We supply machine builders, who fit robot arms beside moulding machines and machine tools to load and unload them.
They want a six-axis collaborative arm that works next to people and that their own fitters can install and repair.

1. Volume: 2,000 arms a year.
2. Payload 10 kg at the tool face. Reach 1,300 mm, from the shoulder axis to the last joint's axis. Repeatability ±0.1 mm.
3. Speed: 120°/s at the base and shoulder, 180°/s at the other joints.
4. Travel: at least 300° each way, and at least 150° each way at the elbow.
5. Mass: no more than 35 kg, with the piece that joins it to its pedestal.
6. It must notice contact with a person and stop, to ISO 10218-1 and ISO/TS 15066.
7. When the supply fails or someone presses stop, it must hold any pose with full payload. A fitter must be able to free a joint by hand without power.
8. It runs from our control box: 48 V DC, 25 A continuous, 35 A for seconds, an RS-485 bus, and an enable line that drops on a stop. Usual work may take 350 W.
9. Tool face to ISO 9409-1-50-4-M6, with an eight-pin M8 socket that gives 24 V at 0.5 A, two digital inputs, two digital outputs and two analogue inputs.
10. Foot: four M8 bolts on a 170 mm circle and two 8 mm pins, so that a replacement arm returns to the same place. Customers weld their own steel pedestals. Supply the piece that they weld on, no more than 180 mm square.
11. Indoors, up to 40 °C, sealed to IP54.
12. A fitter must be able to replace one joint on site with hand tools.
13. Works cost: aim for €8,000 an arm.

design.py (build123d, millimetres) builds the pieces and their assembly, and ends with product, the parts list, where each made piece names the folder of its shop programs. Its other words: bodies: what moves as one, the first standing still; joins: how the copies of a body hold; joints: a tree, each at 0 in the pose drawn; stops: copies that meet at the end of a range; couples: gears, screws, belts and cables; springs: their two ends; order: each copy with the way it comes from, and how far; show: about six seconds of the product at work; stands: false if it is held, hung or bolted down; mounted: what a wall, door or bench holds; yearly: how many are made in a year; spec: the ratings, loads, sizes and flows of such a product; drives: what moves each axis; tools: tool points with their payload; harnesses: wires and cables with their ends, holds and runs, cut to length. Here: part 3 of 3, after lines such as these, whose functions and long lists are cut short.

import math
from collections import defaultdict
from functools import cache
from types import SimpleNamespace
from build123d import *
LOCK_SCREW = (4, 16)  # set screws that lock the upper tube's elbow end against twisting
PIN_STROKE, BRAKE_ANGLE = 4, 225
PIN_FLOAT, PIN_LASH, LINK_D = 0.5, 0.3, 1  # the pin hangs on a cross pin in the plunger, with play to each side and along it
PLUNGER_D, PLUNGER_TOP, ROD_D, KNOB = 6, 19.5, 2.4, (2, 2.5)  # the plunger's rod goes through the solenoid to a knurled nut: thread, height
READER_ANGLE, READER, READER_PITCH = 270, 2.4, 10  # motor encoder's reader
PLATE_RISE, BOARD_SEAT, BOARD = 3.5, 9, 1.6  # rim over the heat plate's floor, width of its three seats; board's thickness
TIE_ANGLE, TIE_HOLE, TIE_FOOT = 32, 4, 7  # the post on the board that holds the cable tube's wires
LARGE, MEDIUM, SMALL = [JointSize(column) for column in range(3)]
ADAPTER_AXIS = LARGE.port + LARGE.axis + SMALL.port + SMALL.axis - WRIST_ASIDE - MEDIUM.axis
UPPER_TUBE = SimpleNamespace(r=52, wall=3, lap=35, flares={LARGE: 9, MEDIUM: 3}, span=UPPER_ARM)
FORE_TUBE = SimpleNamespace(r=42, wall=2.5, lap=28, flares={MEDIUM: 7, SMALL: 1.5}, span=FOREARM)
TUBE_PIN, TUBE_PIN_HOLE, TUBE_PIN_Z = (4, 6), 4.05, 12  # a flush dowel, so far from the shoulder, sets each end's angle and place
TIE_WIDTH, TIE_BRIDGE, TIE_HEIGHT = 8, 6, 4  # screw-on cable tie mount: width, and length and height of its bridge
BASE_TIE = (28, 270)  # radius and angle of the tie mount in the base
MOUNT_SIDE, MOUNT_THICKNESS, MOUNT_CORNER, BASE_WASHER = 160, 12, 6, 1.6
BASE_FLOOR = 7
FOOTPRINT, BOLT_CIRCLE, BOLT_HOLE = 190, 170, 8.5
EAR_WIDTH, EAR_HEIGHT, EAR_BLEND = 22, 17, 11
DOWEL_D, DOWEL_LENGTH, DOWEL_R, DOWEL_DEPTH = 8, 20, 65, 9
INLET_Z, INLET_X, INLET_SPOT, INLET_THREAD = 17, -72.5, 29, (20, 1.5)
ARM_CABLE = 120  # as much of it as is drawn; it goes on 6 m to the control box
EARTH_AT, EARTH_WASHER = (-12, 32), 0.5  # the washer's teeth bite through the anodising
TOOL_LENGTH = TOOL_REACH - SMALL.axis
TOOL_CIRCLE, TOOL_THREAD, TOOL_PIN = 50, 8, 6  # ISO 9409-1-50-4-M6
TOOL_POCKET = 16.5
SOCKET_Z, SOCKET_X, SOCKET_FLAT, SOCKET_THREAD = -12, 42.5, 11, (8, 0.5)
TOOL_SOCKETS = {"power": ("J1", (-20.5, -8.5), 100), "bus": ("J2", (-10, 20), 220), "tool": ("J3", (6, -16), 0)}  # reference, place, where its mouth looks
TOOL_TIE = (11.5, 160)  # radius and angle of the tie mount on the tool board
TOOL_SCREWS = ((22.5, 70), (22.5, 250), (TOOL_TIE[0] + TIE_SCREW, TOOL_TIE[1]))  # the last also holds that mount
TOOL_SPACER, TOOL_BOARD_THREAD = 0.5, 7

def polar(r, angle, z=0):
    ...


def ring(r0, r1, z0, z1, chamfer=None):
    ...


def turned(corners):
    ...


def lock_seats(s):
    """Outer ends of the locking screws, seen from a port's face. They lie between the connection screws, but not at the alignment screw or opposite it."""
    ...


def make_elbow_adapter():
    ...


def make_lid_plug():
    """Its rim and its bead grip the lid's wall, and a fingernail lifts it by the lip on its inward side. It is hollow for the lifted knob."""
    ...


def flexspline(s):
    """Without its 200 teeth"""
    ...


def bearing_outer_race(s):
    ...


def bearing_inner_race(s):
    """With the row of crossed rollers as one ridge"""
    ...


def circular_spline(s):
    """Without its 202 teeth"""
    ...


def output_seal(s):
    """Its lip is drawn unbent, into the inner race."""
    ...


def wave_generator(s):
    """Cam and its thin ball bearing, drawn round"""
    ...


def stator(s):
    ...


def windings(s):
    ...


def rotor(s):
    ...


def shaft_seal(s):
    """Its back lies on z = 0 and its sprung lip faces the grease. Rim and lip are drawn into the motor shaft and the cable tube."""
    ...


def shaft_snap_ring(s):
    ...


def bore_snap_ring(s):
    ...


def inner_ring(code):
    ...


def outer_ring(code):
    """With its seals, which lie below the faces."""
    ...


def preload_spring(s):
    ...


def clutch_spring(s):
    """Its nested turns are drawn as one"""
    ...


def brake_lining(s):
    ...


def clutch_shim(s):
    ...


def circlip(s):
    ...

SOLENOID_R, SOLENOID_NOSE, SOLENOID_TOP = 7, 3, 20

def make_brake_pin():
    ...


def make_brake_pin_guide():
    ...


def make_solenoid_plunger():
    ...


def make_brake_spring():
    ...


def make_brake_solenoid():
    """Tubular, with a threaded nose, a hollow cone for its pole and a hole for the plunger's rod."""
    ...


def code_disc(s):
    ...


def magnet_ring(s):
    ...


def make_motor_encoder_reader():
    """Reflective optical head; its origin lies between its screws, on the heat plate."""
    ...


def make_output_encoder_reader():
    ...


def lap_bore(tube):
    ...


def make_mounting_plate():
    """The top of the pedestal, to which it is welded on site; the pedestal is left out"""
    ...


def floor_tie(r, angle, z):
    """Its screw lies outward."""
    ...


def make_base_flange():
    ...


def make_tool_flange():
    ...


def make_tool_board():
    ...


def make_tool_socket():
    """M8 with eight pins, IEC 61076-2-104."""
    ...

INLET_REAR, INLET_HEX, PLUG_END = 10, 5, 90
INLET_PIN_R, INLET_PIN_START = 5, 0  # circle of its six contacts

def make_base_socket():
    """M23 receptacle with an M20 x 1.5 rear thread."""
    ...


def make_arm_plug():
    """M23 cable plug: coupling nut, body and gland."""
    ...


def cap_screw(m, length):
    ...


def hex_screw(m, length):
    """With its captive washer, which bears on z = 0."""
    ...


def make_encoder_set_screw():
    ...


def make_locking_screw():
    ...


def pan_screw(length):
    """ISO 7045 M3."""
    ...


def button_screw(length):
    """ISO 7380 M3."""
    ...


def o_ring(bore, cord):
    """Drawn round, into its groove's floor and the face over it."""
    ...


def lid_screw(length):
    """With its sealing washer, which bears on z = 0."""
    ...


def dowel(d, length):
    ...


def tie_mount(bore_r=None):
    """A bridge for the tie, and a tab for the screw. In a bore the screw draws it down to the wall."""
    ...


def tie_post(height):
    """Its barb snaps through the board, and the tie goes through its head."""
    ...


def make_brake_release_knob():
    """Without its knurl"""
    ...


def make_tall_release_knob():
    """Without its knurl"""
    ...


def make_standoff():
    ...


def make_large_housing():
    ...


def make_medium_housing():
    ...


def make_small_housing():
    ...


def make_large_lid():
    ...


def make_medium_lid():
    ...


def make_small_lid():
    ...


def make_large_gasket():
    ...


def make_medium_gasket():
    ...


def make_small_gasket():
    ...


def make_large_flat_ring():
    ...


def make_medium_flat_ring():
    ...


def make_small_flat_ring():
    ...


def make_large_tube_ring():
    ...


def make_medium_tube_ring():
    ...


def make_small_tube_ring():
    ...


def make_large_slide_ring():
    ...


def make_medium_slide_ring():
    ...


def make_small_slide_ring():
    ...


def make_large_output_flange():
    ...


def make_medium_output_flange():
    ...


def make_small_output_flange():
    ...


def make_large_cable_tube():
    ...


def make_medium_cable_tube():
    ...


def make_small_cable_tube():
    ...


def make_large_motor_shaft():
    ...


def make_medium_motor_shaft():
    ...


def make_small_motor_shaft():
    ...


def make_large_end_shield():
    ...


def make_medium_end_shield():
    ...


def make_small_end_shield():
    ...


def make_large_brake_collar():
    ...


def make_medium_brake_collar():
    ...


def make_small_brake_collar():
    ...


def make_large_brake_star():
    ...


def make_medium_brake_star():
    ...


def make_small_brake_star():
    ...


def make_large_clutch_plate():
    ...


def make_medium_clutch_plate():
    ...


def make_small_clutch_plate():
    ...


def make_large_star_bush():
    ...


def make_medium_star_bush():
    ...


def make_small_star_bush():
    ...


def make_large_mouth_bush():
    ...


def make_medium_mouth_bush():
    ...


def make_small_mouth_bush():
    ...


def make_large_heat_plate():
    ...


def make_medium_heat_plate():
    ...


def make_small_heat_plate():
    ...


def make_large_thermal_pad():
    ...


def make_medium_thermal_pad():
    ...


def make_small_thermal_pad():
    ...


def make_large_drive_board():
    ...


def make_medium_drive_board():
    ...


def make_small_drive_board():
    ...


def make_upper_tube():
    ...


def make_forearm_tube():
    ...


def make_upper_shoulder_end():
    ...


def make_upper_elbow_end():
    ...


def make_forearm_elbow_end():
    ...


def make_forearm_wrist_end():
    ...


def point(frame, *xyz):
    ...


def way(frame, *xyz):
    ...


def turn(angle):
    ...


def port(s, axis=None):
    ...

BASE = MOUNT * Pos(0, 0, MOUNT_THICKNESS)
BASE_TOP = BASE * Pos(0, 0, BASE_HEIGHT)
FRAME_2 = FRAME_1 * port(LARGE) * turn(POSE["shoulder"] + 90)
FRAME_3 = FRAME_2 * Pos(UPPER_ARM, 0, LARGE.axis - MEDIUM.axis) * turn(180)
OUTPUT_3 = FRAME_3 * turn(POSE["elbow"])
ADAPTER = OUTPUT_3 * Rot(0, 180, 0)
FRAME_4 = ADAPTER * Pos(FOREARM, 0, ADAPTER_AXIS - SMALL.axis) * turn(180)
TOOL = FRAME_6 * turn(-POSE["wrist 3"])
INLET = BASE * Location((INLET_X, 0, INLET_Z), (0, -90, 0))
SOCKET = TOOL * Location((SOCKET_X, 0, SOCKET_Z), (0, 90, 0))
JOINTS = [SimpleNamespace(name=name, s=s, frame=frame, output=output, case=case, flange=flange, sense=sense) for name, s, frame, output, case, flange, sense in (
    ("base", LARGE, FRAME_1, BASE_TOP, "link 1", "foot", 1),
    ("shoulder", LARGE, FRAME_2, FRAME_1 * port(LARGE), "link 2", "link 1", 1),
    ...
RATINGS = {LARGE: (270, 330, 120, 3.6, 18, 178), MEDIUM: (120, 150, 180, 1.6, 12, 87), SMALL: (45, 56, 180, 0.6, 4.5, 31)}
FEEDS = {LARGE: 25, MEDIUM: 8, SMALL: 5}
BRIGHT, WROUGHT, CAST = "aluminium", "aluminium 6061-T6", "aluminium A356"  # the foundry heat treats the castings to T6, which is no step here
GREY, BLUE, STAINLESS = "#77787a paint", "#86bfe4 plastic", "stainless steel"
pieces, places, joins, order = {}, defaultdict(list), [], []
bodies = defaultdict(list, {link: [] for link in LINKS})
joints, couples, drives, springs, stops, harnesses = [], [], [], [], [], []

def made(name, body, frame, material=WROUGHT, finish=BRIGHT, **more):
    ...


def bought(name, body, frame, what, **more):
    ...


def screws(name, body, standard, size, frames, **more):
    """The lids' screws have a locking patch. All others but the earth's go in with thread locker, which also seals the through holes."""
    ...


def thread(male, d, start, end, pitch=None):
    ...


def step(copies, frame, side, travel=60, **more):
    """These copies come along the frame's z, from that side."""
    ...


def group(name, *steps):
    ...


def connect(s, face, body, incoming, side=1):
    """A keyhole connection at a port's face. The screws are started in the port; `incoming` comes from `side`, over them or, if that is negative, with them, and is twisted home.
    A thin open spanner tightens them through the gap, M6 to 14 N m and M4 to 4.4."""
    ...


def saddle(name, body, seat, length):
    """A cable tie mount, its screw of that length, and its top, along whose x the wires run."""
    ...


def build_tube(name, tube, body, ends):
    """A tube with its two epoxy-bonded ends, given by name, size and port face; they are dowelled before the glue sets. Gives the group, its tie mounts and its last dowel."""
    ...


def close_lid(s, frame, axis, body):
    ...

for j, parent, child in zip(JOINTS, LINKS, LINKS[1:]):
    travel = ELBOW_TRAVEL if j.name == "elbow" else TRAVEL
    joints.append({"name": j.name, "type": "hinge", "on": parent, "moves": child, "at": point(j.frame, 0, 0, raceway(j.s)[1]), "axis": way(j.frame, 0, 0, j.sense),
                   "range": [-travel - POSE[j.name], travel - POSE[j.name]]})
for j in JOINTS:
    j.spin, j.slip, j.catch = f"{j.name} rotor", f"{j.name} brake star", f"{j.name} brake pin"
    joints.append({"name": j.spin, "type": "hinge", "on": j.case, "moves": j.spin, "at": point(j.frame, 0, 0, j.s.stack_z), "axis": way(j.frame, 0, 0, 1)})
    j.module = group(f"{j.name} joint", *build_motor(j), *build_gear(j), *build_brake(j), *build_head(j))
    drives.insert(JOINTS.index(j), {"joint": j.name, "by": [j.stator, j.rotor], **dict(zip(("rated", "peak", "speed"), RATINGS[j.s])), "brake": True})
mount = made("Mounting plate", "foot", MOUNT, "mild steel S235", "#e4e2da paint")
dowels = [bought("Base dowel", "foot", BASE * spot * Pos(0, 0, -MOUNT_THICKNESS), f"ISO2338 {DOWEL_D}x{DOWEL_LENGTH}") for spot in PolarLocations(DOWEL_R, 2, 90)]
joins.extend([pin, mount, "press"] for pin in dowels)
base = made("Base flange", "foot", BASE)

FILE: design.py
inlet = bought("Base socket", "foot", INLET, "M23 panel receptacle, 6 pins, 28 A, IP67, with crimped leads", material="brass", finish="nickel", grams=55, threads=[thread(True, INLET_THREAD[0], (0, 0, 0), (0, 0, -INLET_REAR), INLET_THREAD[1])])
arm_plug = bought("Arm cable plug", "foot", INLET, "M23 cable plug, 6 pins, 28 A", material="brass", finish="nickel", grams=95, threads=[thread(False, 23, (0, 0, 10), (0, 0, 20), 1)])
pieces["Base socket"]["threads"].append(thread(True, 23, (0, 0, INLET_HEX + 2), (0, 0, 20), 1))
EARTH = BASE * Pos(*EARTH_AT, BASE_FLOOR + EARTH_WASHER)
earth_washer = bought("Earth washer", "foot", EARTH * Pos(0, 0, -EARTH_WASHER), "serrated lock washer DIN 6798 A 4.3", material=STAINLESS, finish=STAINLESS, grams=0.15)
earth_screw = screws("Earth screw", "foot", "ISO4762", (4, 6), [EARTH])
base_saddle = saddle("Base", "foot", BASE * floor_tie(*BASE_TIE, BASE_FLOOR), 8)
ears = [BASE * spot * Pos(0, 0, EAR_HEIGHT) for spot in PolarLocations(BOLT_CIRCLE / 2, 4, 45)]
washers = [bought("Base washer", "foot", ear, "ISO7089 M8") for ear in ears]
base_bolts = screws("Base bolt", "foot", "ISO4762", (8, 30), [ear * Pos(0, 0, BASE_WASHER) for ear in ears], finish="blackened steel")

tool_flange = made("Tool flange", "link 6", TOOL)
tool_socket = bought("Tool socket", "link 6", SOCKET, "M8 panel connector, 8 pins, 30 V 1.5 A, IP67, with leads", material="brass", finish="nickel", grams=5, threads=[thread(True, SOCKET_THREAD[0], (0, 0, 0), (0, 0, -7), SOCKET_THREAD[1])])
tool_posts = [TOOL * Pos(polar(*spot, -TOOL_POCKET)) for spot in TOOL_SCREWS]
spacers = [bought("Tool board spacer", "link 6", post, "NYLON M3") for post in tool_posts]
tool_board = made("Tool board", "link 6", TOOL * Pos(0, 0, TOOL_SPACER - TOOL_POCKET), "FR4", "green")
tool_screws = screws("Tool board screw", "link 6", "ISO7045", (3, 8), [post * Pos(0, 0, TOOL_SPACER + BOARD) for post in tool_posts[:-1]])
tool_saddle = saddle("Tool", "link 6", TOOL * floor_tie(*TOOL_TIE, TOOL_SPACER + BOARD - TOOL_POCKET), 8)
tool = group("tool", {"put": [tool_flange]}, step(tool_socket, SOCKET, 1), step(spacers, TOOL, 1), step(tool_board, TOOL, 1), step(tool_screws, TOOL, 1), step(tool_saddle.copy, TOOL, 1),
             step(tool_saddle.screw, TOOL, 1))

UPPER_ENDS = [("Upper shoulder end", LARGE, FRAME_2 * port(LARGE)), ("Upper elbow end", MEDIUM, FRAME_3 * port(MEDIUM))]
FORE_ENDS = [("Forearm elbow end", MEDIUM, ADAPTER * port(MEDIUM, ADAPTER_AXIS)), ("Forearm wrist end", SMALL, FRAME_4 * port(SMALL))]
upper_tube, upper_saddles, upper_dowel = build_tube("Upper tube", UPPER_TUBE, "link 2", UPPER_ENDS)
fore_tube, fore_saddles, fore_dowel = build_tube("Forearm tube", FORE_TUBE, "link 3", FORE_ENDS)
adapter = made("Elbow adapter", "link 3", ADAPTER, CAST, GREY)

order.extend([{"put": [mount]}, *(step(copies, BASE, 1) for copies in (dowels, base, base_saddle.copy, base_saddle.screw)), step(inlet, INLET, 1),
              *(step(copies, BASE, 1) for copies in (earth_washer, earth_screw, washers, base_bolts))])
connect(LARGE, BASE_TOP, "foot", JOINTS[0].module)
connect(LARGE, JOINTS[1].output, "link 1", JOINTS[1].module)
connect(LARGE, UPPER_ENDS[0][2], "link 2", upper_tube)
connect(MEDIUM, UPPER_ENDS[1][2], "link 2", JOINTS[2].module, -1)
# A stop at the base can twist this end harder than its connection grips
for lock in [UPPER_ENDS[1][2] * end for end in lock_seats(MEDIUM)]:
    order.append(step(screws("Locking screw", "link 2", "ISO4026", LOCK_SCREW, [lock]), lock, 1, 25))
connect(MEDIUM, OUTPUT_3, "link 3", adapter, -1)
connect(MEDIUM, FORE_ENDS[0][2], "link 3", fore_tube)
connect(SMALL, FORE_ENDS[1][2], "link 3", JOINTS[3].module, -1)
connect(SMALL, JOINTS[3].output, "link 4", JOINTS[4].module, -1)
connect(SMALL, JOINTS[4].output, "link 5", JOINTS[5].module, -1)
connect(SMALL, TOOL, "link 6", tool, -1)
for j in JOINTS:
    close_lid(j.s, j.frame, j.s.axis, j.case)
close_lid(MEDIUM, ADAPTER, ADAPTER_AXIS, "link 3")
# A slide ring is sprung open at its slit. A rubber ring waits stretched on the barrel, or loose on the tube, while its connection is made, and is then pushed over
for j in JOINTS:
    order.append({"put": [made(f"{j.s.name} slide ring", j.flange, j.output, "acetal (POM)", "black plastic", flexible=True)], "in_place": "wound"})
    order.append({"put": [made(f"{j.s.name} flat ring", j.flange, j.output, "rubber NBR", "black rubber")], "in_place": "threaded"})
for body, ends in (("link 2", UPPER_ENDS), ("link 3", FORE_ENDS)):
    order.extend({"put": [made(f"{s.name} tube ring", body, face, "rubber NBR", "black rubber")], "in_place": "threaded"} for _, s, face in ends)
order.append(step(arm_plug, INLET, 1))


# ================================================================ wiring
# Supply: 48 V from the control box through the base socket, limited there to 25 A without end and 35 A for seconds; usual work takes 350 W.
# At rated torque and full speed a large joint draws 17 A, the elbow 11 A and a wrist 4.3 A. The box's energy dump takes what the motors give back.
# Power, the RS-485 pair and the enable line run from board to board through the cable tubes. A full turn twists them by 2640 degrees a metre in a large tube and 3490 in a small one,
# so thin fine-stranded wires share each pole: eight AWG22 (good for 2990) up to the elbow, three in the forearm, and three AWG26 (3950) in the wrist.
# Each has a Nano-Fit contact of its own, rated 6 A, and carries 3.1, 2.7 or 1.7 A; with one of a pole broken, the others still bear the fuse's current.
# A slow fuse at each board's outlet guards the wires and the board beyond it; the tool board has 1 A at its inlet.
# Each drive board makes 12 V (gate drivers; brake solenoid, 0.5 A to pull and 0.25 A to hold), 5 V (output encoder) and 3.3 V (controller, motor encoder), and drives
# its motor at J5, its brake at J6 and its motor encoder at J7. The motors peak at 22, 15 and 5.6 A. The tool board makes 24 V, 0.6 A for the tool socket.
# A thermistor lies by each bridge; from it and the phase currents the controller works out the windings' heat, and cuts the torque back.
# The box's stop button slows the arm and then cuts both the supply and the enable line. Without that line each board's 12 V converter stops and a second
# transistor opens the solenoid's circuit: the bridges are off and every brake pin drops, whatever the controllers do and the motors feed back.
# Free lengths from end or hold to the next
LENGTHS = {"Large motor": [99], "Medium motor": [94], "Small motor": [70], "Large brake": [32], "Medium brake": [26], "Small brake": [20],
           "Large encoder": [19, 50], "Medium encoder": [13, 45], "Small encoder": [48],
           "base power": [41, 215, 31], "shoulder power": [42, 247, 31], "upper arm power": [42, 127, 425, 107, 25], "forearm power": [21, 250, 420, 92, 24],
           "wrist 1 power": [15, 177, 24], "wrist 2 power": [15, 177, 24], "wrist 3 power": [15, 145, 15],
           "base bus": [85, 207, 36], "shoulder bus": [67, 239, 36], "upper arm bus": [67, 127, 425, 112, 47], "forearm bus": [28, 250, 420, 92, 35],
           "wrist 1 bus": [24, 169, 35], "wrist 2 bus": [24, 169, 35], "wrist 3 bus": [24, 138, 16],
           "inlet": [45], "earth": [55], "tool socket": [32]}

def contacts(ends, count):
    """Where that many wires end: on the pins of one end in turn, each pole in its splice, or each pole shared between two like plugs."""
    (key, end), *others = ends.items()
    if not others:
        return [f"{key}.{pin}" for pin in end.get("pins", range(1, count + 1))]
    if end.get("by") == "splice":
        return [f"{key}.1" for key in ends for _ in range(count // 2)]
    row = count // 4
    return [f"{key}.{first + k}" for first in (1, row + 1) for key in ends for k in range(row)]


def harness(name, after, ends, via, wires, like=None, **manner):
    """From one end to the other, by the points and holds in `via`; it forks to a pair of ends. Loose wires are tied together along a link's tube."""
    near, far = (dict(zip(keys, end if isinstance(end, list) else [end])) for keys, end in zip(("ac", "bd"), ends))
    lengths, holds = iter(LENGTHS[like or name]), {}
    runs = [["a", next(lengths)]]
    for stop in via:
        if isinstance(stop, dict):
            holds[hold := f"h{len(holds) + 1}"] = stop
            runs[-1].append(hold)
            runs.append([hold, next(lengths)])
        else:
            runs[-1].append(stop)
    runs[-1].append("b")
    runs += [["c", *runs[0][1:]]] * ("c" in near) + [[*runs[-1][:-1], "d"]] * ("d" in far)
    harnesses.append({"name": name, "after": after, "ends": near | far, "holds": holds,
                      "runs": [{"via": run, **({"cover": "ties"} if run[1] > 400 else {}), **manner} for run in runs],
                      "wires": [[net, a, b, kind, amps] for a, b, (net, kind, amps) in zip(contacts(near, len(wires)), contacts(far, len(wires)), wires)]})


def plug(j, socket, **more):
    return {"board": j.board, "ref": j.s.sockets[socket][0], "keyed": "by the lengths of their leads and a label", **more}


def tube_plugs(j, kind, **more):
    return [plug(j, socket, **more) for socket in j.s.sockets if socket.endswith(f"tube {kind}")]


def leads(copy, frame, pitch, by="lead"):
    """Wires that leave a unit along the frame's z, side by side along its y."""
    return {"on": copy, "by": by, "at": point(frame, 0, 0, 0), "out": way(frame, 0, 0, 1), "row": way(frame, 0, 1, 0), "pitch": pitch}


def inlet_pins(*pins):
    """The leads at the back of the base socket, one crimped in each contact."""
    frame = INLET * Pos(0, 0, -INLET_REAR) * Rot(180, 0, 0)
    spots = {str(pin): polar(INLET_PIN_R, INLET_PIN_START + 60 * pin) for pin in pins}
    middle = [sum(values) / len(pins) for values in zip(*spots.values())]
    return {"on": inlet, "by": "lead", "at": point(frame, *middle), "out": way(frame, 0, 0, 1), "pins": {pin: point(frame, *at) for pin, at in spots.items()}}


def outward(j, r, angle, z):
    return j.frame * turn(angle) * Location((r, 0, z), (0, 90, 0))


def over(j, *spots):
    """Points given by radius, angle and height over the board."""
    return [point(j.frame, *polar(r, angle, j.s.board_top + z)) for r, angle, z in spots]


def taped(copy, frame):
    return {"by": "tape", "on": copy, "at": point(frame, 0, 0, 0), "along": way(frame, 0, 0, 1)}


def tied(mount, lane, **more):
    """Power and bus lie side by side on a tie mount; a lane is a bundle's place across it and over it."""
    return {"tie": mount.copy, "at": point(mount.top, 0, *lane), "along": way(mount.top, 1, 0, 0), **more}


def down_tube(j, lane, **when):
    """From the board's tie post over the encoder ring, and down the cable tube."""
    s, frame = j.s, j.frame * turn(TIE_ANGLE)
    bend = point(frame, 0.3 * s.tie_r, lane[0], s.board_top + 0.8 * s.tie_post + lane[1])
    return [tied(j.post, lane, **when), bend] + [point(frame, 0, lane[0], z) for z in (s.tube_top - 2, s.tube_top / 2, 0)]


def to_port(j, lane, **when):
    """From the housing's tie mount down the board's notch to the middle of the port."""
    s, (y, z) = j.s, lane
    x = s.room_r - TIE_HEIGHT - z
    return [tied(j.saddle, (-y, z), **when), point(j.frame, x, -y, s.shield_top + 3), point(j.frame, s.port - 11, -y, s.axis + 1)]


for j in JOINTS:
    s, gauge = j.s, {LARGE: 12, MEDIUM: 16, SMALL: 20}[j.s]
    edge, between = s.plate_r - 3, (s.motor_way + s.motor_plug) / 2
    # The motor's leads are bent by hand: along the board's edge into the terminals, or in a wrist flat over the plug's long side
    arch = {LARGE: [(edge - 2, s.motor_way + 8, 8), (edge, between, 7), (edge + 9, s.motor_plug - 13, 6), (edge + 8, s.motor_plug, 6)],
            MEDIUM: [(edge - 6, s.motor_way - 8, 6), (edge - 8, between + 4, 7), (edge + 3, s.motor_plug + 16, 6), (edge + 4, s.motor_plug, 5)],
            SMALL: [(edge - 0.5, between, 7), (edge - 2, s.motor_plug - 2, 13), (s.plug_r + 5, s.motor_plug, 19)]}[s]
    harness(f"{j.name} motor", j.windings, [leads(j.windings, outward(j, s.stator_r - 3, s.motor_way, s.stack_top + s.overhang / 2), 3.1 if s is LARGE else 2.5), plug(j, "motor", after=f"@{j.name} board")],
            over(j, (edge, s.motor_way, -21), (edge, s.motor_way, -2), *arch),
            [(phase, f"AWG{gauge} {colour} PTFE", RATINGS[s][4]) for phase, colour in zip("UVW", ("red", "white", "black"))], f"{s.name} motor", dressed=True)
    corner = j.frame * turn(BRAKE_ANGLE) * Location((s.pin_r, 0.4 - SOLENOID_R, s.plate_z + SOLENOID_TOP - 0.4), (45, 0, 90))
    harness(f"{j.name} brake", f"@{j.name} board", [leads(j.solenoid, corner, 1.2), plug(j, "brake")], [], [("+12V", "AWG26 red silicone", 0.25), ("BRAKE", "AWG26 blue silicone", 0.25)], f"{s.name} brake")
    under = [] if s is SMALL else [taped(j.plate, outward(j, s.plate_r - 13, READER_ANGLE, s.plate_z - READER / 2))]
    harness(f"{j.name} encoder", j.reader, [leads(j.reader, outward(j, s.disc_r + 6, READER_ANGLE, s.plate_z - READER / 2), 1), plug(j, "encoder", after=f"@{j.name} board")],
            under + over(j, (edge, READER_ANGLE, -3), ((edge + s.plug_r) / 2, READER_ANGLE, 13)),
            [(net, f"AWG28 {colour} PTFE", 0.02) for net, colour in (("+3V3", "red"), ("GND", "black"), ("ENC_A", "white"), ("ENC_B", "green"), ("ENC_Z", "yellow"))], f"{s.name} encoder")

J1, J2, J3, J4, J5, J6 = JOINTS
POWER_WIRES = {LARGE: (8, 22, 2.8), MEDIUM: (3, 22, 1.7), SMALL: (3, 26, 1.3)}  # after that size's board: wires to a pole, gauge, radius of the bundle
SPLICE_RADII, SPLICE_ANGLE, SPLICE_Z = (48, 41), 225, 13  # where the two splices lie in the base


def splices(facing):
    """On the bench each of the socket's two 4 mm2 leads is welded to its eight wires and shrink sleeved. All tails then go in through the socket's hole."""
    return [{"by": "splice", "at": point(BASE, *polar(r, SPLICE_ANGLE, SPLICE_Z)), "along": way(BASE, *polar(facing, SPLICE_ANGLE + 90))} for r in SPLICE_RADII]


def stretch(name, kind, feed, after, ends, via, amps=None):
    """The power or bus wires from one board to the next; `via` gives their way for a lane."""
    count, gauge, r = POWER_WIRES[feed]
    if kind == "bus":
        nets = [("BUS_A", "white"), ("BUS_B", "blue"), ("ENABLE", "yellow")][:2 if name == "wrist 3" else 3]
        return harness(f"{name} bus", after, ends, via((r + 0.2, 1)), [(net, f"AWG28 {colour} PTFE flex", 0.05) for net, colour in nets], cover="twisted")
    plus = {"base": "+48V", "wrist 3": "+48V_OUT>+48V_IN"}.get(name, "+48V_OUT>+48V")
    harness(f"{name} power", after, ends, via((-1, r)),
            [(net, f"AWG{gauge} {colour} PTFE flex", amps or round(FEEDS[feed] / count, 1)) for net, colour in ((plus, "red"), ("GND", "black")) for _ in range(count)])


# Each stretch is first tied where a hand won't reach later: in the base, in a link's open tube, on the tool board. Its tails are fed through
# port and cable tube as the connection is made, and are then tied and plugged under the open lids. So a tie stands on both sides of every joint.
ELBOW_ON, WRIST_1_ON, WRIST_2_ON, WRIST_3_ON, TOOL_ON = (f"{module} with screws" for module in (J3.module, J4.module, J5.module, J6.module, tool))
for kind in ("power", "bus"):
    at_tube, at_port = f"tube {kind}", f"port {kind}"
    stretch("base", kind, LARGE, inlet, [splices(1) if kind == "power" else inlet_pins(4, 5, 6), tube_plugs(J1, kind, after=J1.module)],
            lambda lane: [tied(base_saddle, lane)] + down_tube(J1, lane, after=J1.module)[::-1])
    stretch("shoulder", kind, LARGE, J1.module, [plug(J1, at_port), tube_plugs(J2, kind, after=J2.module)],
            lambda lane: to_port(J1, lane) + down_tube(J2, lane, after=J2.module)[::-1])
    stretch("upper arm", kind, LARGE, upper_dowel, [plug(J2, at_port, after=upper_tube), plug(J3, at_port, after=ELBOW_ON)],
            lambda lane: to_port(J2, lane, after=upper_tube) + [tied(mount, lane) for mount in upper_saddles] + to_port(J3, lane, after=ELBOW_ON)[::-1])
    stretch("forearm", kind, MEDIUM, fore_dowel, [plug(J3, at_tube, after=fore_tube), plug(J4, at_port, after=WRIST_1_ON)],
            lambda lane: down_tube(J3, lane, after=fore_tube) + [point(ADAPTER, 25, -lane[0], ADAPTER_AXIS - 30)] + [tied(mount, lane) for mount in fore_saddles] + to_port(J4, lane, after=WRIST_1_ON)[::-1])
    for j, onward, joined in ((J4, J5, WRIST_2_ON), (J5, J6, WRIST_3_ON)):
        stretch(j.name, kind, SMALL, onward.bush, [plug(j, at_tube, after=joined), plug(onward, at_port)],
                lambda lane: down_tube(j, lane, after=joined) + to_port(onward, lane)[::-1])
    stretch("wrist 3", kind, SMALL, tool_saddle.screw, [plug(J6, at_tube, after=TOOL_ON), {"board": tool_board, "ref": TOOL_SOCKETS[kind][0]}],
            lambda lane: down_tube(J6, lane, after=TOOL_ON) + [tied(tool_saddle, (-lane[0], lane[1]))], 0.35)

harness("inlet", inlet, [inlet_pins(1, 2), [splice | {"mates": f"base power.{key}"} for key, splice in zip("ac", splices(-1))]], [],
        [(net, f"4 mm2 {colour} PTFE flex", FEEDS[LARGE]) for net, colour in (("+48V", "red"), ("GND", "black"))])
harness("earth", inlet, [inlet_pins(3), {"on": earth_screw[0], "by": "ring M4", "at": point(EARTH, 0, 0, 0), "out": way(EARTH, -1, 0, 0), "row": way(EARTH, 0, 0, 1), "after": earth_screw[0]}],
        [], [("PE", "4 mm2 green-yellow PTFE flex", 0)])
SOCKET_PINS = {str(k + 1): point(SOCKET, *polar(2 if k < 7 else 0, k * 360 / 7, -7)) for k in range(8)}
harness("tool socket", tool_board, [{"on": tool_socket, "by": "lead", "at": point(SOCKET, 0, 0, -7), "out": way(SOCKET, 0, 0, -1), "pins": SOCKET_PINS}, {"board": tool_board, "ref": TOOL_SOCKETS["tool"][0], "fitted_in_place": True}], [],
        [(net, f"AWG28 {colour} PTFE", amps) for net, colour, amps in (("AI2", "white", 0.02), ("AI3", "brown", 0.02), ("DI1", "green", 0.01), ("DI0", "yellow", 0.01),
                                                                       ("+24V", "grey", 0.6), ("DO1", "pink", 0.6), ("DO0", "blue", 0.6), ("GND", "red", 0.6))])
harnesses.append({"name": "arm cable", "runs": [["plug", ARM_CABLE, "box"]],
                  "ends": {"plug": {"on": inlet, "drawn": arm_plug, "by": "M23 6", "at": point(INLET, 0, 0, PLUG_END), "out": way(INLET, 0, 0, 1)},
                           "box": {"by": "open", "at": point(INLET, -18, 0, PLUG_END + ARM_CABLE - 2), "out": way(INLET, 0, 0, -1)}},
                  "cables": [{"kind": "3x4 + 3x0.25 screened PTFE robot cable, grey", "d": 11, "from": "plug", "to": "box",
                              "cores": [["+48V", "1", "1", "red 4 mm2", FEEDS[LARGE]], ["GND", "2", "2", "black 4 mm2", FEEDS[LARGE]], ["PE", "3", "3", "green-yellow 4 mm2", 0],
                                        ["BUS_A", "4", "4", "white 0.25 mm2", 0.05], ["BUS_B", "5", "5", "blue 0.25 mm2", 0.05], ["ENABLE", "6", "6", "yellow 0.25 mm2", 0.05]]}]})


def copies(name, piece):
    return [frame * piece for frame in places[name]]


if __name__ == "__main__":
    assembly = Compound(children=[
        *copies("Large housing", make_large_housing()),  # Large housing
        *copies("Large stator", stator(LARGE)),  # Large stator
        *copies("Large windings", windings(LARGE)),  # Large windings
        *copies("Large rotor", rotor(LARGE)),  # Large rotor
        *copies("Large motor shaft", make_large_motor_shaft()),  # Large motor shaft
        *copies("Bearing 6808 inner ring", inner_ring("6808")),  # Bearing 6808 inner ring
        *copies("Bearing 6808 outer ring", outer_ring("6808")),  # Bearing 6808 outer ring
        *copies("Bearing 6806 inner ring", inner_ring("6806")),  # Bearing 6806 inner ring
        *copies("Bearing 6806 outer ring", outer_ring("6806")),  # Bearing 6806 outer ring
        *copies("Large preload spring", preload_spring(LARGE)),  # Large preload spring
        *copies("Large shaft seal", shaft_seal(LARGE)),  # Large shaft seal
        *copies("Large shaft snap ring", shaft_snap_ring(LARGE)),  # Large shaft snap ring
        *copies("Large bore snap ring", bore_snap_ring(LARGE)),  # Large bore snap ring
        *copies("Large brim O-ring", o_ring(*LARGE.brim_o_ring)),  # Large brim O-ring
        *copies("Large flange O-ring", o_ring(*LARGE.flange_o_ring)),  # Large flange O-ring
        *copies("Large end shield", make_large_end_shield()),  # Large end shield
        *copies("Standoff", make_standoff()),  # Standoff
        *copies("Large flexspline", flexspline(LARGE)),  # Large flexspline
        *copies("Large roller bearing outer race", bearing_outer_race(LARGE)),  # Large roller bearing outer race
        *copies("Large roller bearing inner race", bearing_inner_race(LARGE)),  # Large roller bearing inner race
        *copies("Large circular spline", circular_spline(LARGE)),  # Large circular spline
        *copies("Large output seal", output_seal(LARGE)),  # Large output seal
        *copies("Large wave generator", wave_generator(LARGE)),  # Large wave generator
        *copies("Large gear screw", cap_screw(*LARGE.gear_screw)),  # Large gear screw
        *copies("Wave generator screw M4", cap_screw(4, 12)),  # Wave generator screw M4
        *copies("Large output flange", make_large_output_flange()),  # Large output flange
        *copies("Large cable tube", make_large_cable_tube()),  # Large cable tube
        *copies("Large flange screw", cap_screw(*LARGE.flange_screw)),  # Large flange screw
        *copies("Large brake collar", make_large_brake_collar()),  # Large brake collar
        *copies("Large brake star", make_large_brake_star()),  # Large brake star
        *copies("Large clutch spring", clutch_spring(LARGE)),  # Large clutch spring
        *copies("Large clutch plate", make_large_clutch_plate()),  # Large clutch plate
        *copies("Large brake lining", brake_lining(LARGE)),  # Large brake lining
        *copies("Large star bush", make_large_star_bush()),  # Large star bush
        *copies("Large clutch shim", clutch_shim(LARGE)),  # Large clutch shim
        *copies("Large circlip", circlip(LARGE)),  # Large circlip
        *copies("Large code disc", code_disc(LARGE)),  # Large code disc
        *copies("Large heat plate", make_large_heat_plate()),  # Large heat plate
        *copies("Bearing 6804 inner ring", inner_ring("6804")),  # Bearing 6804 inner ring
        *copies("Bearing 6804 outer ring", outer_ring("6804")),  # Bearing 6804 outer ring
        *copies("Motor encoder reader", make_motor_encoder_reader()),  # Motor encoder reader
        *copies("Reader screw", cap_screw(2, 5)),  # Reader screw
        *copies("Brake solenoid", make_brake_solenoid()),  # Brake solenoid
        *copies("Solenoid plunger", make_solenoid_plunger()),  # Solenoid plunger
        *copies("Brake pin", make_brake_pin()),  # Brake pin
        *copies("Brake pin guide", make_brake_pin_guide()),  # Brake pin guide
        *copies("Plunger cross pin", dowel(LINK_D, PLUNGER_D)),  # Plunger cross pin
        *copies("Brake release knob", make_brake_release_knob()),  # Brake release knob
        *copies("Tall release knob", make_tall_release_knob()),  # Tall release knob
        *copies("Brake spring", make_brake_spring()),  # Brake spring
        *copies("Large thermal pad", make_large_thermal_pad()),  # Large thermal pad
        *copies("Large drive board", make_large_drive_board()),  # Large drive board
        *copies("Tie post 25", tie_post(LARGE.tie_post)),  # Tie post 25
        *copies("Output encoder reader", make_output_encoder_reader()),  # Output encoder reader
        *copies("Board screw M3x16", cap_screw(3, 16)),  # Board screw M3x16
        *copies("Large encoder magnet ring", magnet_ring(LARGE)),  # Large encoder magnet ring
        *copies("Large mouth bush", make_large_mouth_bush()),  # Large mouth bush
        *copies("Large housing tie mount", tie_mount(LARGE.room_r)),  # Large housing tie mount
        *copies("Tie mount screw M3x5", button_screw(5)),  # Tie mount screw M3x5
        *copies("Tie mount screw M3x8", button_screw(8)),  # Tie mount screw M3x8
        *copies("Encoder set screw", make_encoder_set_screw()),  # Encoder set screw
        *copies("Medium housing", make_medium_housing()),  # Medium housing
        *copies("Medium stator", stator(MEDIUM)),  # Medium stator
        *copies("Medium windings", windings(MEDIUM)),  # Medium windings
        *copies("Medium rotor", rotor(MEDIUM)),  # Medium rotor
        *copies("Medium motor shaft", make_medium_motor_shaft()),  # Medium motor shaft
        *copies("Bearing 6807 inner ring", inner_ring("6807")),  # Bearing 6807 inner ring
        *copies("Bearing 6807 outer ring", outer_ring("6807")),  # Bearing 6807 outer ring
        *copies("Bearing 6805 inner ring", inner_ring("6805")),  # Bearing 6805 inner ring
        *copies("Bearing 6805 outer ring", outer_ring("6805")),  # Bearing 6805 outer ring
        *copies("Medium preload spring", preload_spring(MEDIUM)),  # Medium preload spring
        *copies("Medium shaft seal", shaft_seal(MEDIUM)),  # Medium shaft seal
        *copies("Medium shaft snap ring", shaft_snap_ring(MEDIUM)),  # Medium shaft snap ring
        *copies("Medium bore snap ring", bore_snap_ring(MEDIUM)),  # Medium bore snap ring
        *copies("Medium brim O-ring", o_ring(*MEDIUM.brim_o_ring)),  # Medium brim O-ring
        *copies("Medium flange O-ring", o_ring(*MEDIUM.flange_o_ring)),  # Medium flange O-ring
        *copies("Medium end shield", make_medium_end_shield()),  # Medium end shield
        *copies("Medium flexspline", flexspline(MEDIUM)),  # Medium flexspline
        *copies("Medium roller bearing outer race", bearing_outer_race(MEDIUM)),  # Medium roller bearing outer race
        *copies("Medium roller bearing inner race", bearing_inner_race(MEDIUM)),  # Medium roller bearing inner race
        *copies("Medium circular spline", circular_spline(MEDIUM)),  # Medium circular spline
        *copies("Medium output seal", output_seal(MEDIUM)),  # Medium output seal
        *copies("Medium wave generator", wave_generator(MEDIUM)),  # Medium wave generator
        *copies("Medium gear screw", cap_screw(*MEDIUM.gear_screw)),  # Medium gear screw
        *copies("Wave generator screw M3", cap_screw(3, 10)),  # Wave generator screw M3
        *copies("Medium output flange", make_medium_output_flange()),  # Medium output flange
        *copies("Medium cable tube", make_medium_cable_tube()),  # Medium cable tube
        *copies("Medium flange screw", cap_screw(*MEDIUM.flange_screw)),  # Medium flange screw
        *copies("Medium brake collar", make_medium_brake_collar()),  # Medium brake collar
        *copies("Medium brake star", make_medium_brake_star()),  # Medium brake star
        *copies("Medium clutch spring", clutch_spring(MEDIUM)),  # Medium clutch spring
        *copies("Medium clutch plate", make_medium_clutch_plate()),  # Medium clutch plate
        *copies("Medium brake lining", brake_lining(MEDIUM)),  # Medium brake lining
        *copies("Medium star bush", make_medium_star_bush()),  # Medium star bush
        *copies("Medium clutch shim", clutch_shim(MEDIUM)),  # Medium clutch shim
        *copies("Medium circlip", circlip(MEDIUM)),  # Medium circlip
        *copies("Medium code disc", code_disc(MEDIUM)),  # Medium code disc
        *copies("Medium heat plate", make_medium_heat_plate()),  # Medium heat plate
        *copies("Bearing 6803 inner ring", inner_ring("6803")),  # Bearing 6803 inner ring
        *copies("Bearing 6803 outer ring", outer_ring("6803")),  # Bearing 6803 outer ring
        *copies("Medium thermal pad", make_medium_thermal_pad()),  # Medium thermal pad
        *copies("Medium drive board", make_medium_drive_board()),  # Medium drive board
        *copies("Tie post 18", tie_post(MEDIUM.tie_post)),  # Tie post 18
        *copies("Board screw M3x12", cap_screw(3, 12)),  # Board screw M3x12
        *copies("Medium encoder magnet ring", magnet_ring(MEDIUM)),  # Medium encoder magnet ring
        *copies("Medium mouth bush", make_medium_mouth_bush()),  # Medium mouth bush
        *copies("Medium housing tie mount", tie_mount(MEDIUM.room_r)),  # Medium housing tie mount
        *copies("Small housing", make_small_housing()),  # Small housing
        *copies("Small stator", stator(SMALL)),  # Small stator
        *copies("Small windings", windings(SMALL)),  # Small windings
        *copies("Small rotor", rotor(SMALL)),  # Small rotor
        *copies("Small motor shaft", make_small_motor_shaft()),  # Small motor shaft
        *copies("Small preload spring", preload_spring(SMALL)),  # Small preload spring
        *copies("Small shaft seal", shaft_seal(SMALL)),  # Small shaft seal
        *copies("Small shaft snap ring", shaft_snap_ring(SMALL)),  # Small shaft snap ring
        *copies("Small brim O-ring", o_ring(*SMALL.brim_o_ring)),  # Small brim O-ring
        *copies("Small flange O-ring", o_ring(*SMALL.flange_o_ring)),  # Small flange O-ring
        *copies("Small end shield", make_small_end_shield()),  # Small end shield
        *copies("Small flexspline", flexspline(SMALL)),  # Small flexspline
        *copies("Small roller bearing outer race", bearing_outer_race(SMALL)),  # Small roller bearing outer race
        *copies("Small roller bearing inner race", bearing_inner_race(SMALL)),  # Small roller bearing inner race
        *copies("Small circular spline", circular_spline(SMALL)),  # Small circular spline
        *copies("Small output seal", output_seal(SMALL)),  # Small output seal
        *copies("Small wave generator", wave_generator(SMALL)),  # Small wave generator
        *copies("Small gear screw", cap_screw(*SMALL.gear_screw)),  # Small gear screw
        *copies("Wave generator screw M2.5", cap_screw(*SMALL.wave_screw)),  # Wave generator screw M2.5
        *copies("Small output flange", make_small_output_flange()),  # Small output flange
        *copies("Small cable tube", make_small_cable_tube()),  # Small cable tube
        *copies("Small flange screw", cap_screw(*SMALL.flange_screw)),  # Small flange screw
        *copies("Small brake collar", make_small_brake_collar()),  # Small brake collar
        *copies("Small brake star", make_small_brake_star()),  # Small brake star
        *copies("Small clutch spring", clutch_spring(SMALL)),  # Small clutch spring
        *copies("Small clutch plate", make_small_clutch_plate()),  # Small clutch plate
        *copies("Small brake lining", brake_lining(SMALL)),  # Small brake lining
        *copies("Small star bush", make_small_star_bush()),  # Small star bush
        *copies("Small clutch shim", clutch_shim(SMALL)),  # Small clutch shim
        *copies("Small circlip", circlip(SMALL)),  # Small circlip
        *copies("Small code disc", code_disc(SMALL)),  # Small code disc
        *copies("Small heat plate", make_small_heat_plate()),  # Small heat plate
        *copies("Bearing 6802 inner ring", inner_ring("6802")),  # Bearing 6802 inner ring
        *copies("Bearing 6802 outer ring", outer_ring("6802")),  # Bearing 6802 outer ring
        *copies("Small thermal pad", make_small_thermal_pad()),  # Small thermal pad
        *copies("Small drive board", make_small_drive_board()),  # Small drive board
        *copies("Wrist output encoder reader", make_output_encoder_reader()),  # Wrist output encoder reader
        *copies("Small encoder magnet ring", magnet_ring(SMALL)),  # Small encoder magnet ring
        *copies("Small mouth bush", make_small_mouth_bush()),  # Small mouth bush
        *copies("Small housing tie mount", tie_mount(SMALL.room_r)),  # Small housing tie mount
        *copies("Mounting plate", make_mounting_plate()),  # Mounting plate
        *copies("Base dowel", dowel(DOWEL_D, DOWEL_LENGTH)),  # Base dowel
        *copies("Base flange", make_base_flange()),  # Base flange
        *copies("Base socket", make_base_socket()),  # Base socket
        *copies("Arm cable plug", make_arm_plug()),  # Arm cable plug
        *copies("Earth washer", turned(ring(2.15, 4, 0, EARTH_WASHER))),  # Earth washer
        *copies("Earth screw", cap_screw(4, 6)),  # Earth screw
        *copies("Base tie mount", tie_mount()),  # Base tie mount
        *copies("Base washer", turned(ring(4.2, 8, 0, BASE_WASHER))),  # Base washer
        *copies("Base bolt", cap_screw(8, 30)),  # Base bolt
        *copies("Tool flange", make_tool_flange()),  # Tool flange
        *copies("Tool socket", make_tool_socket()),  # Tool socket
        *copies("Tool board spacer", turned(ring(1.6, 3.5, 0, TOOL_SPACER))),  # Tool board spacer
        *copies("Tool board", make_tool_board()),  # Tool board
        *copies("Tool board screw", pan_screw(8)),  # Tool board screw
        *copies("Tool tie mount", tie_mount()),  # Tool tie mount
        *copies("Upper tube", make_upper_tube()),  # Upper tube
        *copies("Upper shoulder end", make_upper_shoulder_end()),  # Upper shoulder end
        *copies("Upper elbow end", make_upper_elbow_end()),  # Upper elbow end
        *copies("Tube dowel", dowel(*TUBE_PIN)),  # Tube dowel
        *copies("Upper tube tie mount", tie_mount(lap_bore(UPPER_TUBE))),  # Upper tube tie mount
        *copies("Forearm tube", make_forearm_tube()),  # Forearm tube
        *copies("Forearm elbow end", make_forearm_elbow_end()),  # Forearm elbow end
        *copies("Forearm wrist end", make_forearm_wrist_end()),  # Forearm wrist end
        *copies("Forearm tube tie mount", tie_mount(lap_bore(FORE_TUBE))),  # Forearm tube tie mount
        *copies("Elbow adapter", make_elbow_adapter()),  # Elbow adapter
        *copies("Connection screw M6", hex_screw(*LARGE.ring_screw)),  # Connection screw M6
        *copies("Alignment screw M3x20", pan_screw(20)),  # Alignment screw M3x20
        *copies("Connection screw M4", hex_screw(*SMALL.ring_screw)),  # Connection screw M4
        *copies("Alignment screw M3x16", pan_screw(16)),  # Alignment screw M3x16
        *copies("Locking screw", make_locking_screw()),  # Locking screw
        *copies("Large gasket", make_large_gasket()),  # Large gasket
        *copies("Large lid", make_large_lid()),  # Large lid
        *copies("Lid screw M3x16", lid_screw(16)),  # Lid screw M3x16
        *copies("Lid screw M3x25", lid_screw(25)),  # Lid screw M3x25
        *copies("Lid screw M3x35", lid_screw(35)),  # Lid screw M3x35
        *copies("Medium gasket", make_medium_gasket()),  # Medium gasket
        *copies("Medium lid", make_medium_lid()),  # Medium lid
        *copies("Lid screw M3x30", lid_screw(30)),  # Lid screw M3x30
        *copies("Small gasket", make_small_gasket()),  # Small gasket
        *copies("Small lid", make_small_lid()),  # Small lid
        *copies("Lid plug", make_lid_plug()),  # Lid plug
        *copies("Large slide ring", make_large_slide_ring()),  # Large slide ring
        *copies("Large flat ring", make_large_flat_ring()),  # Large flat ring
        *copies("Medium slide ring", make_medium_slide_ring()),  # Medium slide ring
        *copies("Medium flat ring", make_medium_flat_ring()),  # Medium flat ring
        *copies("Small slide ring", make_small_slide_ring()),  # Small slide ring
        *copies("Small flat ring", make_small_flat_ring()),  # Small flat ring
        *copies("Large tube ring", make_large_tube_ring()),  # Large tube ring
        *copies("Medium tube ring", make_medium_tube_ring()),  # Medium tube ring
        *copies("Small tube ring", make_small_tube_ring()),  # Small tube ring
    ])

product = {
    "name": "Six-axis collaborative robot arm, 10 kg, 1300 mm",
    "yearly": 2000,
    "pieces": pieces,
    "bodies": dict(bodies),
    "joins": joins,
    "joints": joints,
    "stops": stops,
    "couples": couples,
    "springs": springs,
    "drives": drives,
    "tools": [{"on": tool_flange, "at": point(TOOL, 0, 0, -TOOL_LENGTH), "payload_kg": 10}],
    "harnesses": harnesses,
    "order": order,
    "show": [{"move": {"base": 20, "shoulder": -62, "elbow": 22, "wrist 1": 38, "wrist 2": -29, "wrist 3": -180}, "seconds": 1.6},
             {"move": {"shoulder": -87, "elbow": 42, "wrist 1": 43}, "seconds": 0.8},
             {"move": {"shoulder": -57, "elbow": 32, "wrist 1": 23, "wrist 3": -100}, "seconds": 0.8},
             {"move": {"base": 130, "wrist 3": 80}, "seconds": 1.6},
             {"move": {"shoulder": -82, "elbow": 22, "wrist 1": 58, "wrist 3": 180}, "seconds": 0.9},
             {"move": {"base": 0, "shoulder": 0, "elbow": 0, "wrist 1": 0, "wrist 2": 0, "wrist 3": 0}, "seconds": 1.8}],
    "spec": {"grams": 28900 + 2400, "volts": 48, "watts": 350, "ip": 54, "loads": [{"on": tool_flange, "newtons": 100, "way": [0, 0, -1]}],
             "mates": [[base, f"PCD {BOLT_CIRCLE}"], [tool_flange, f"PCD {TOOL_CIRCLE}"]]},
    "stands": False,
    "mounted": [mount],
}
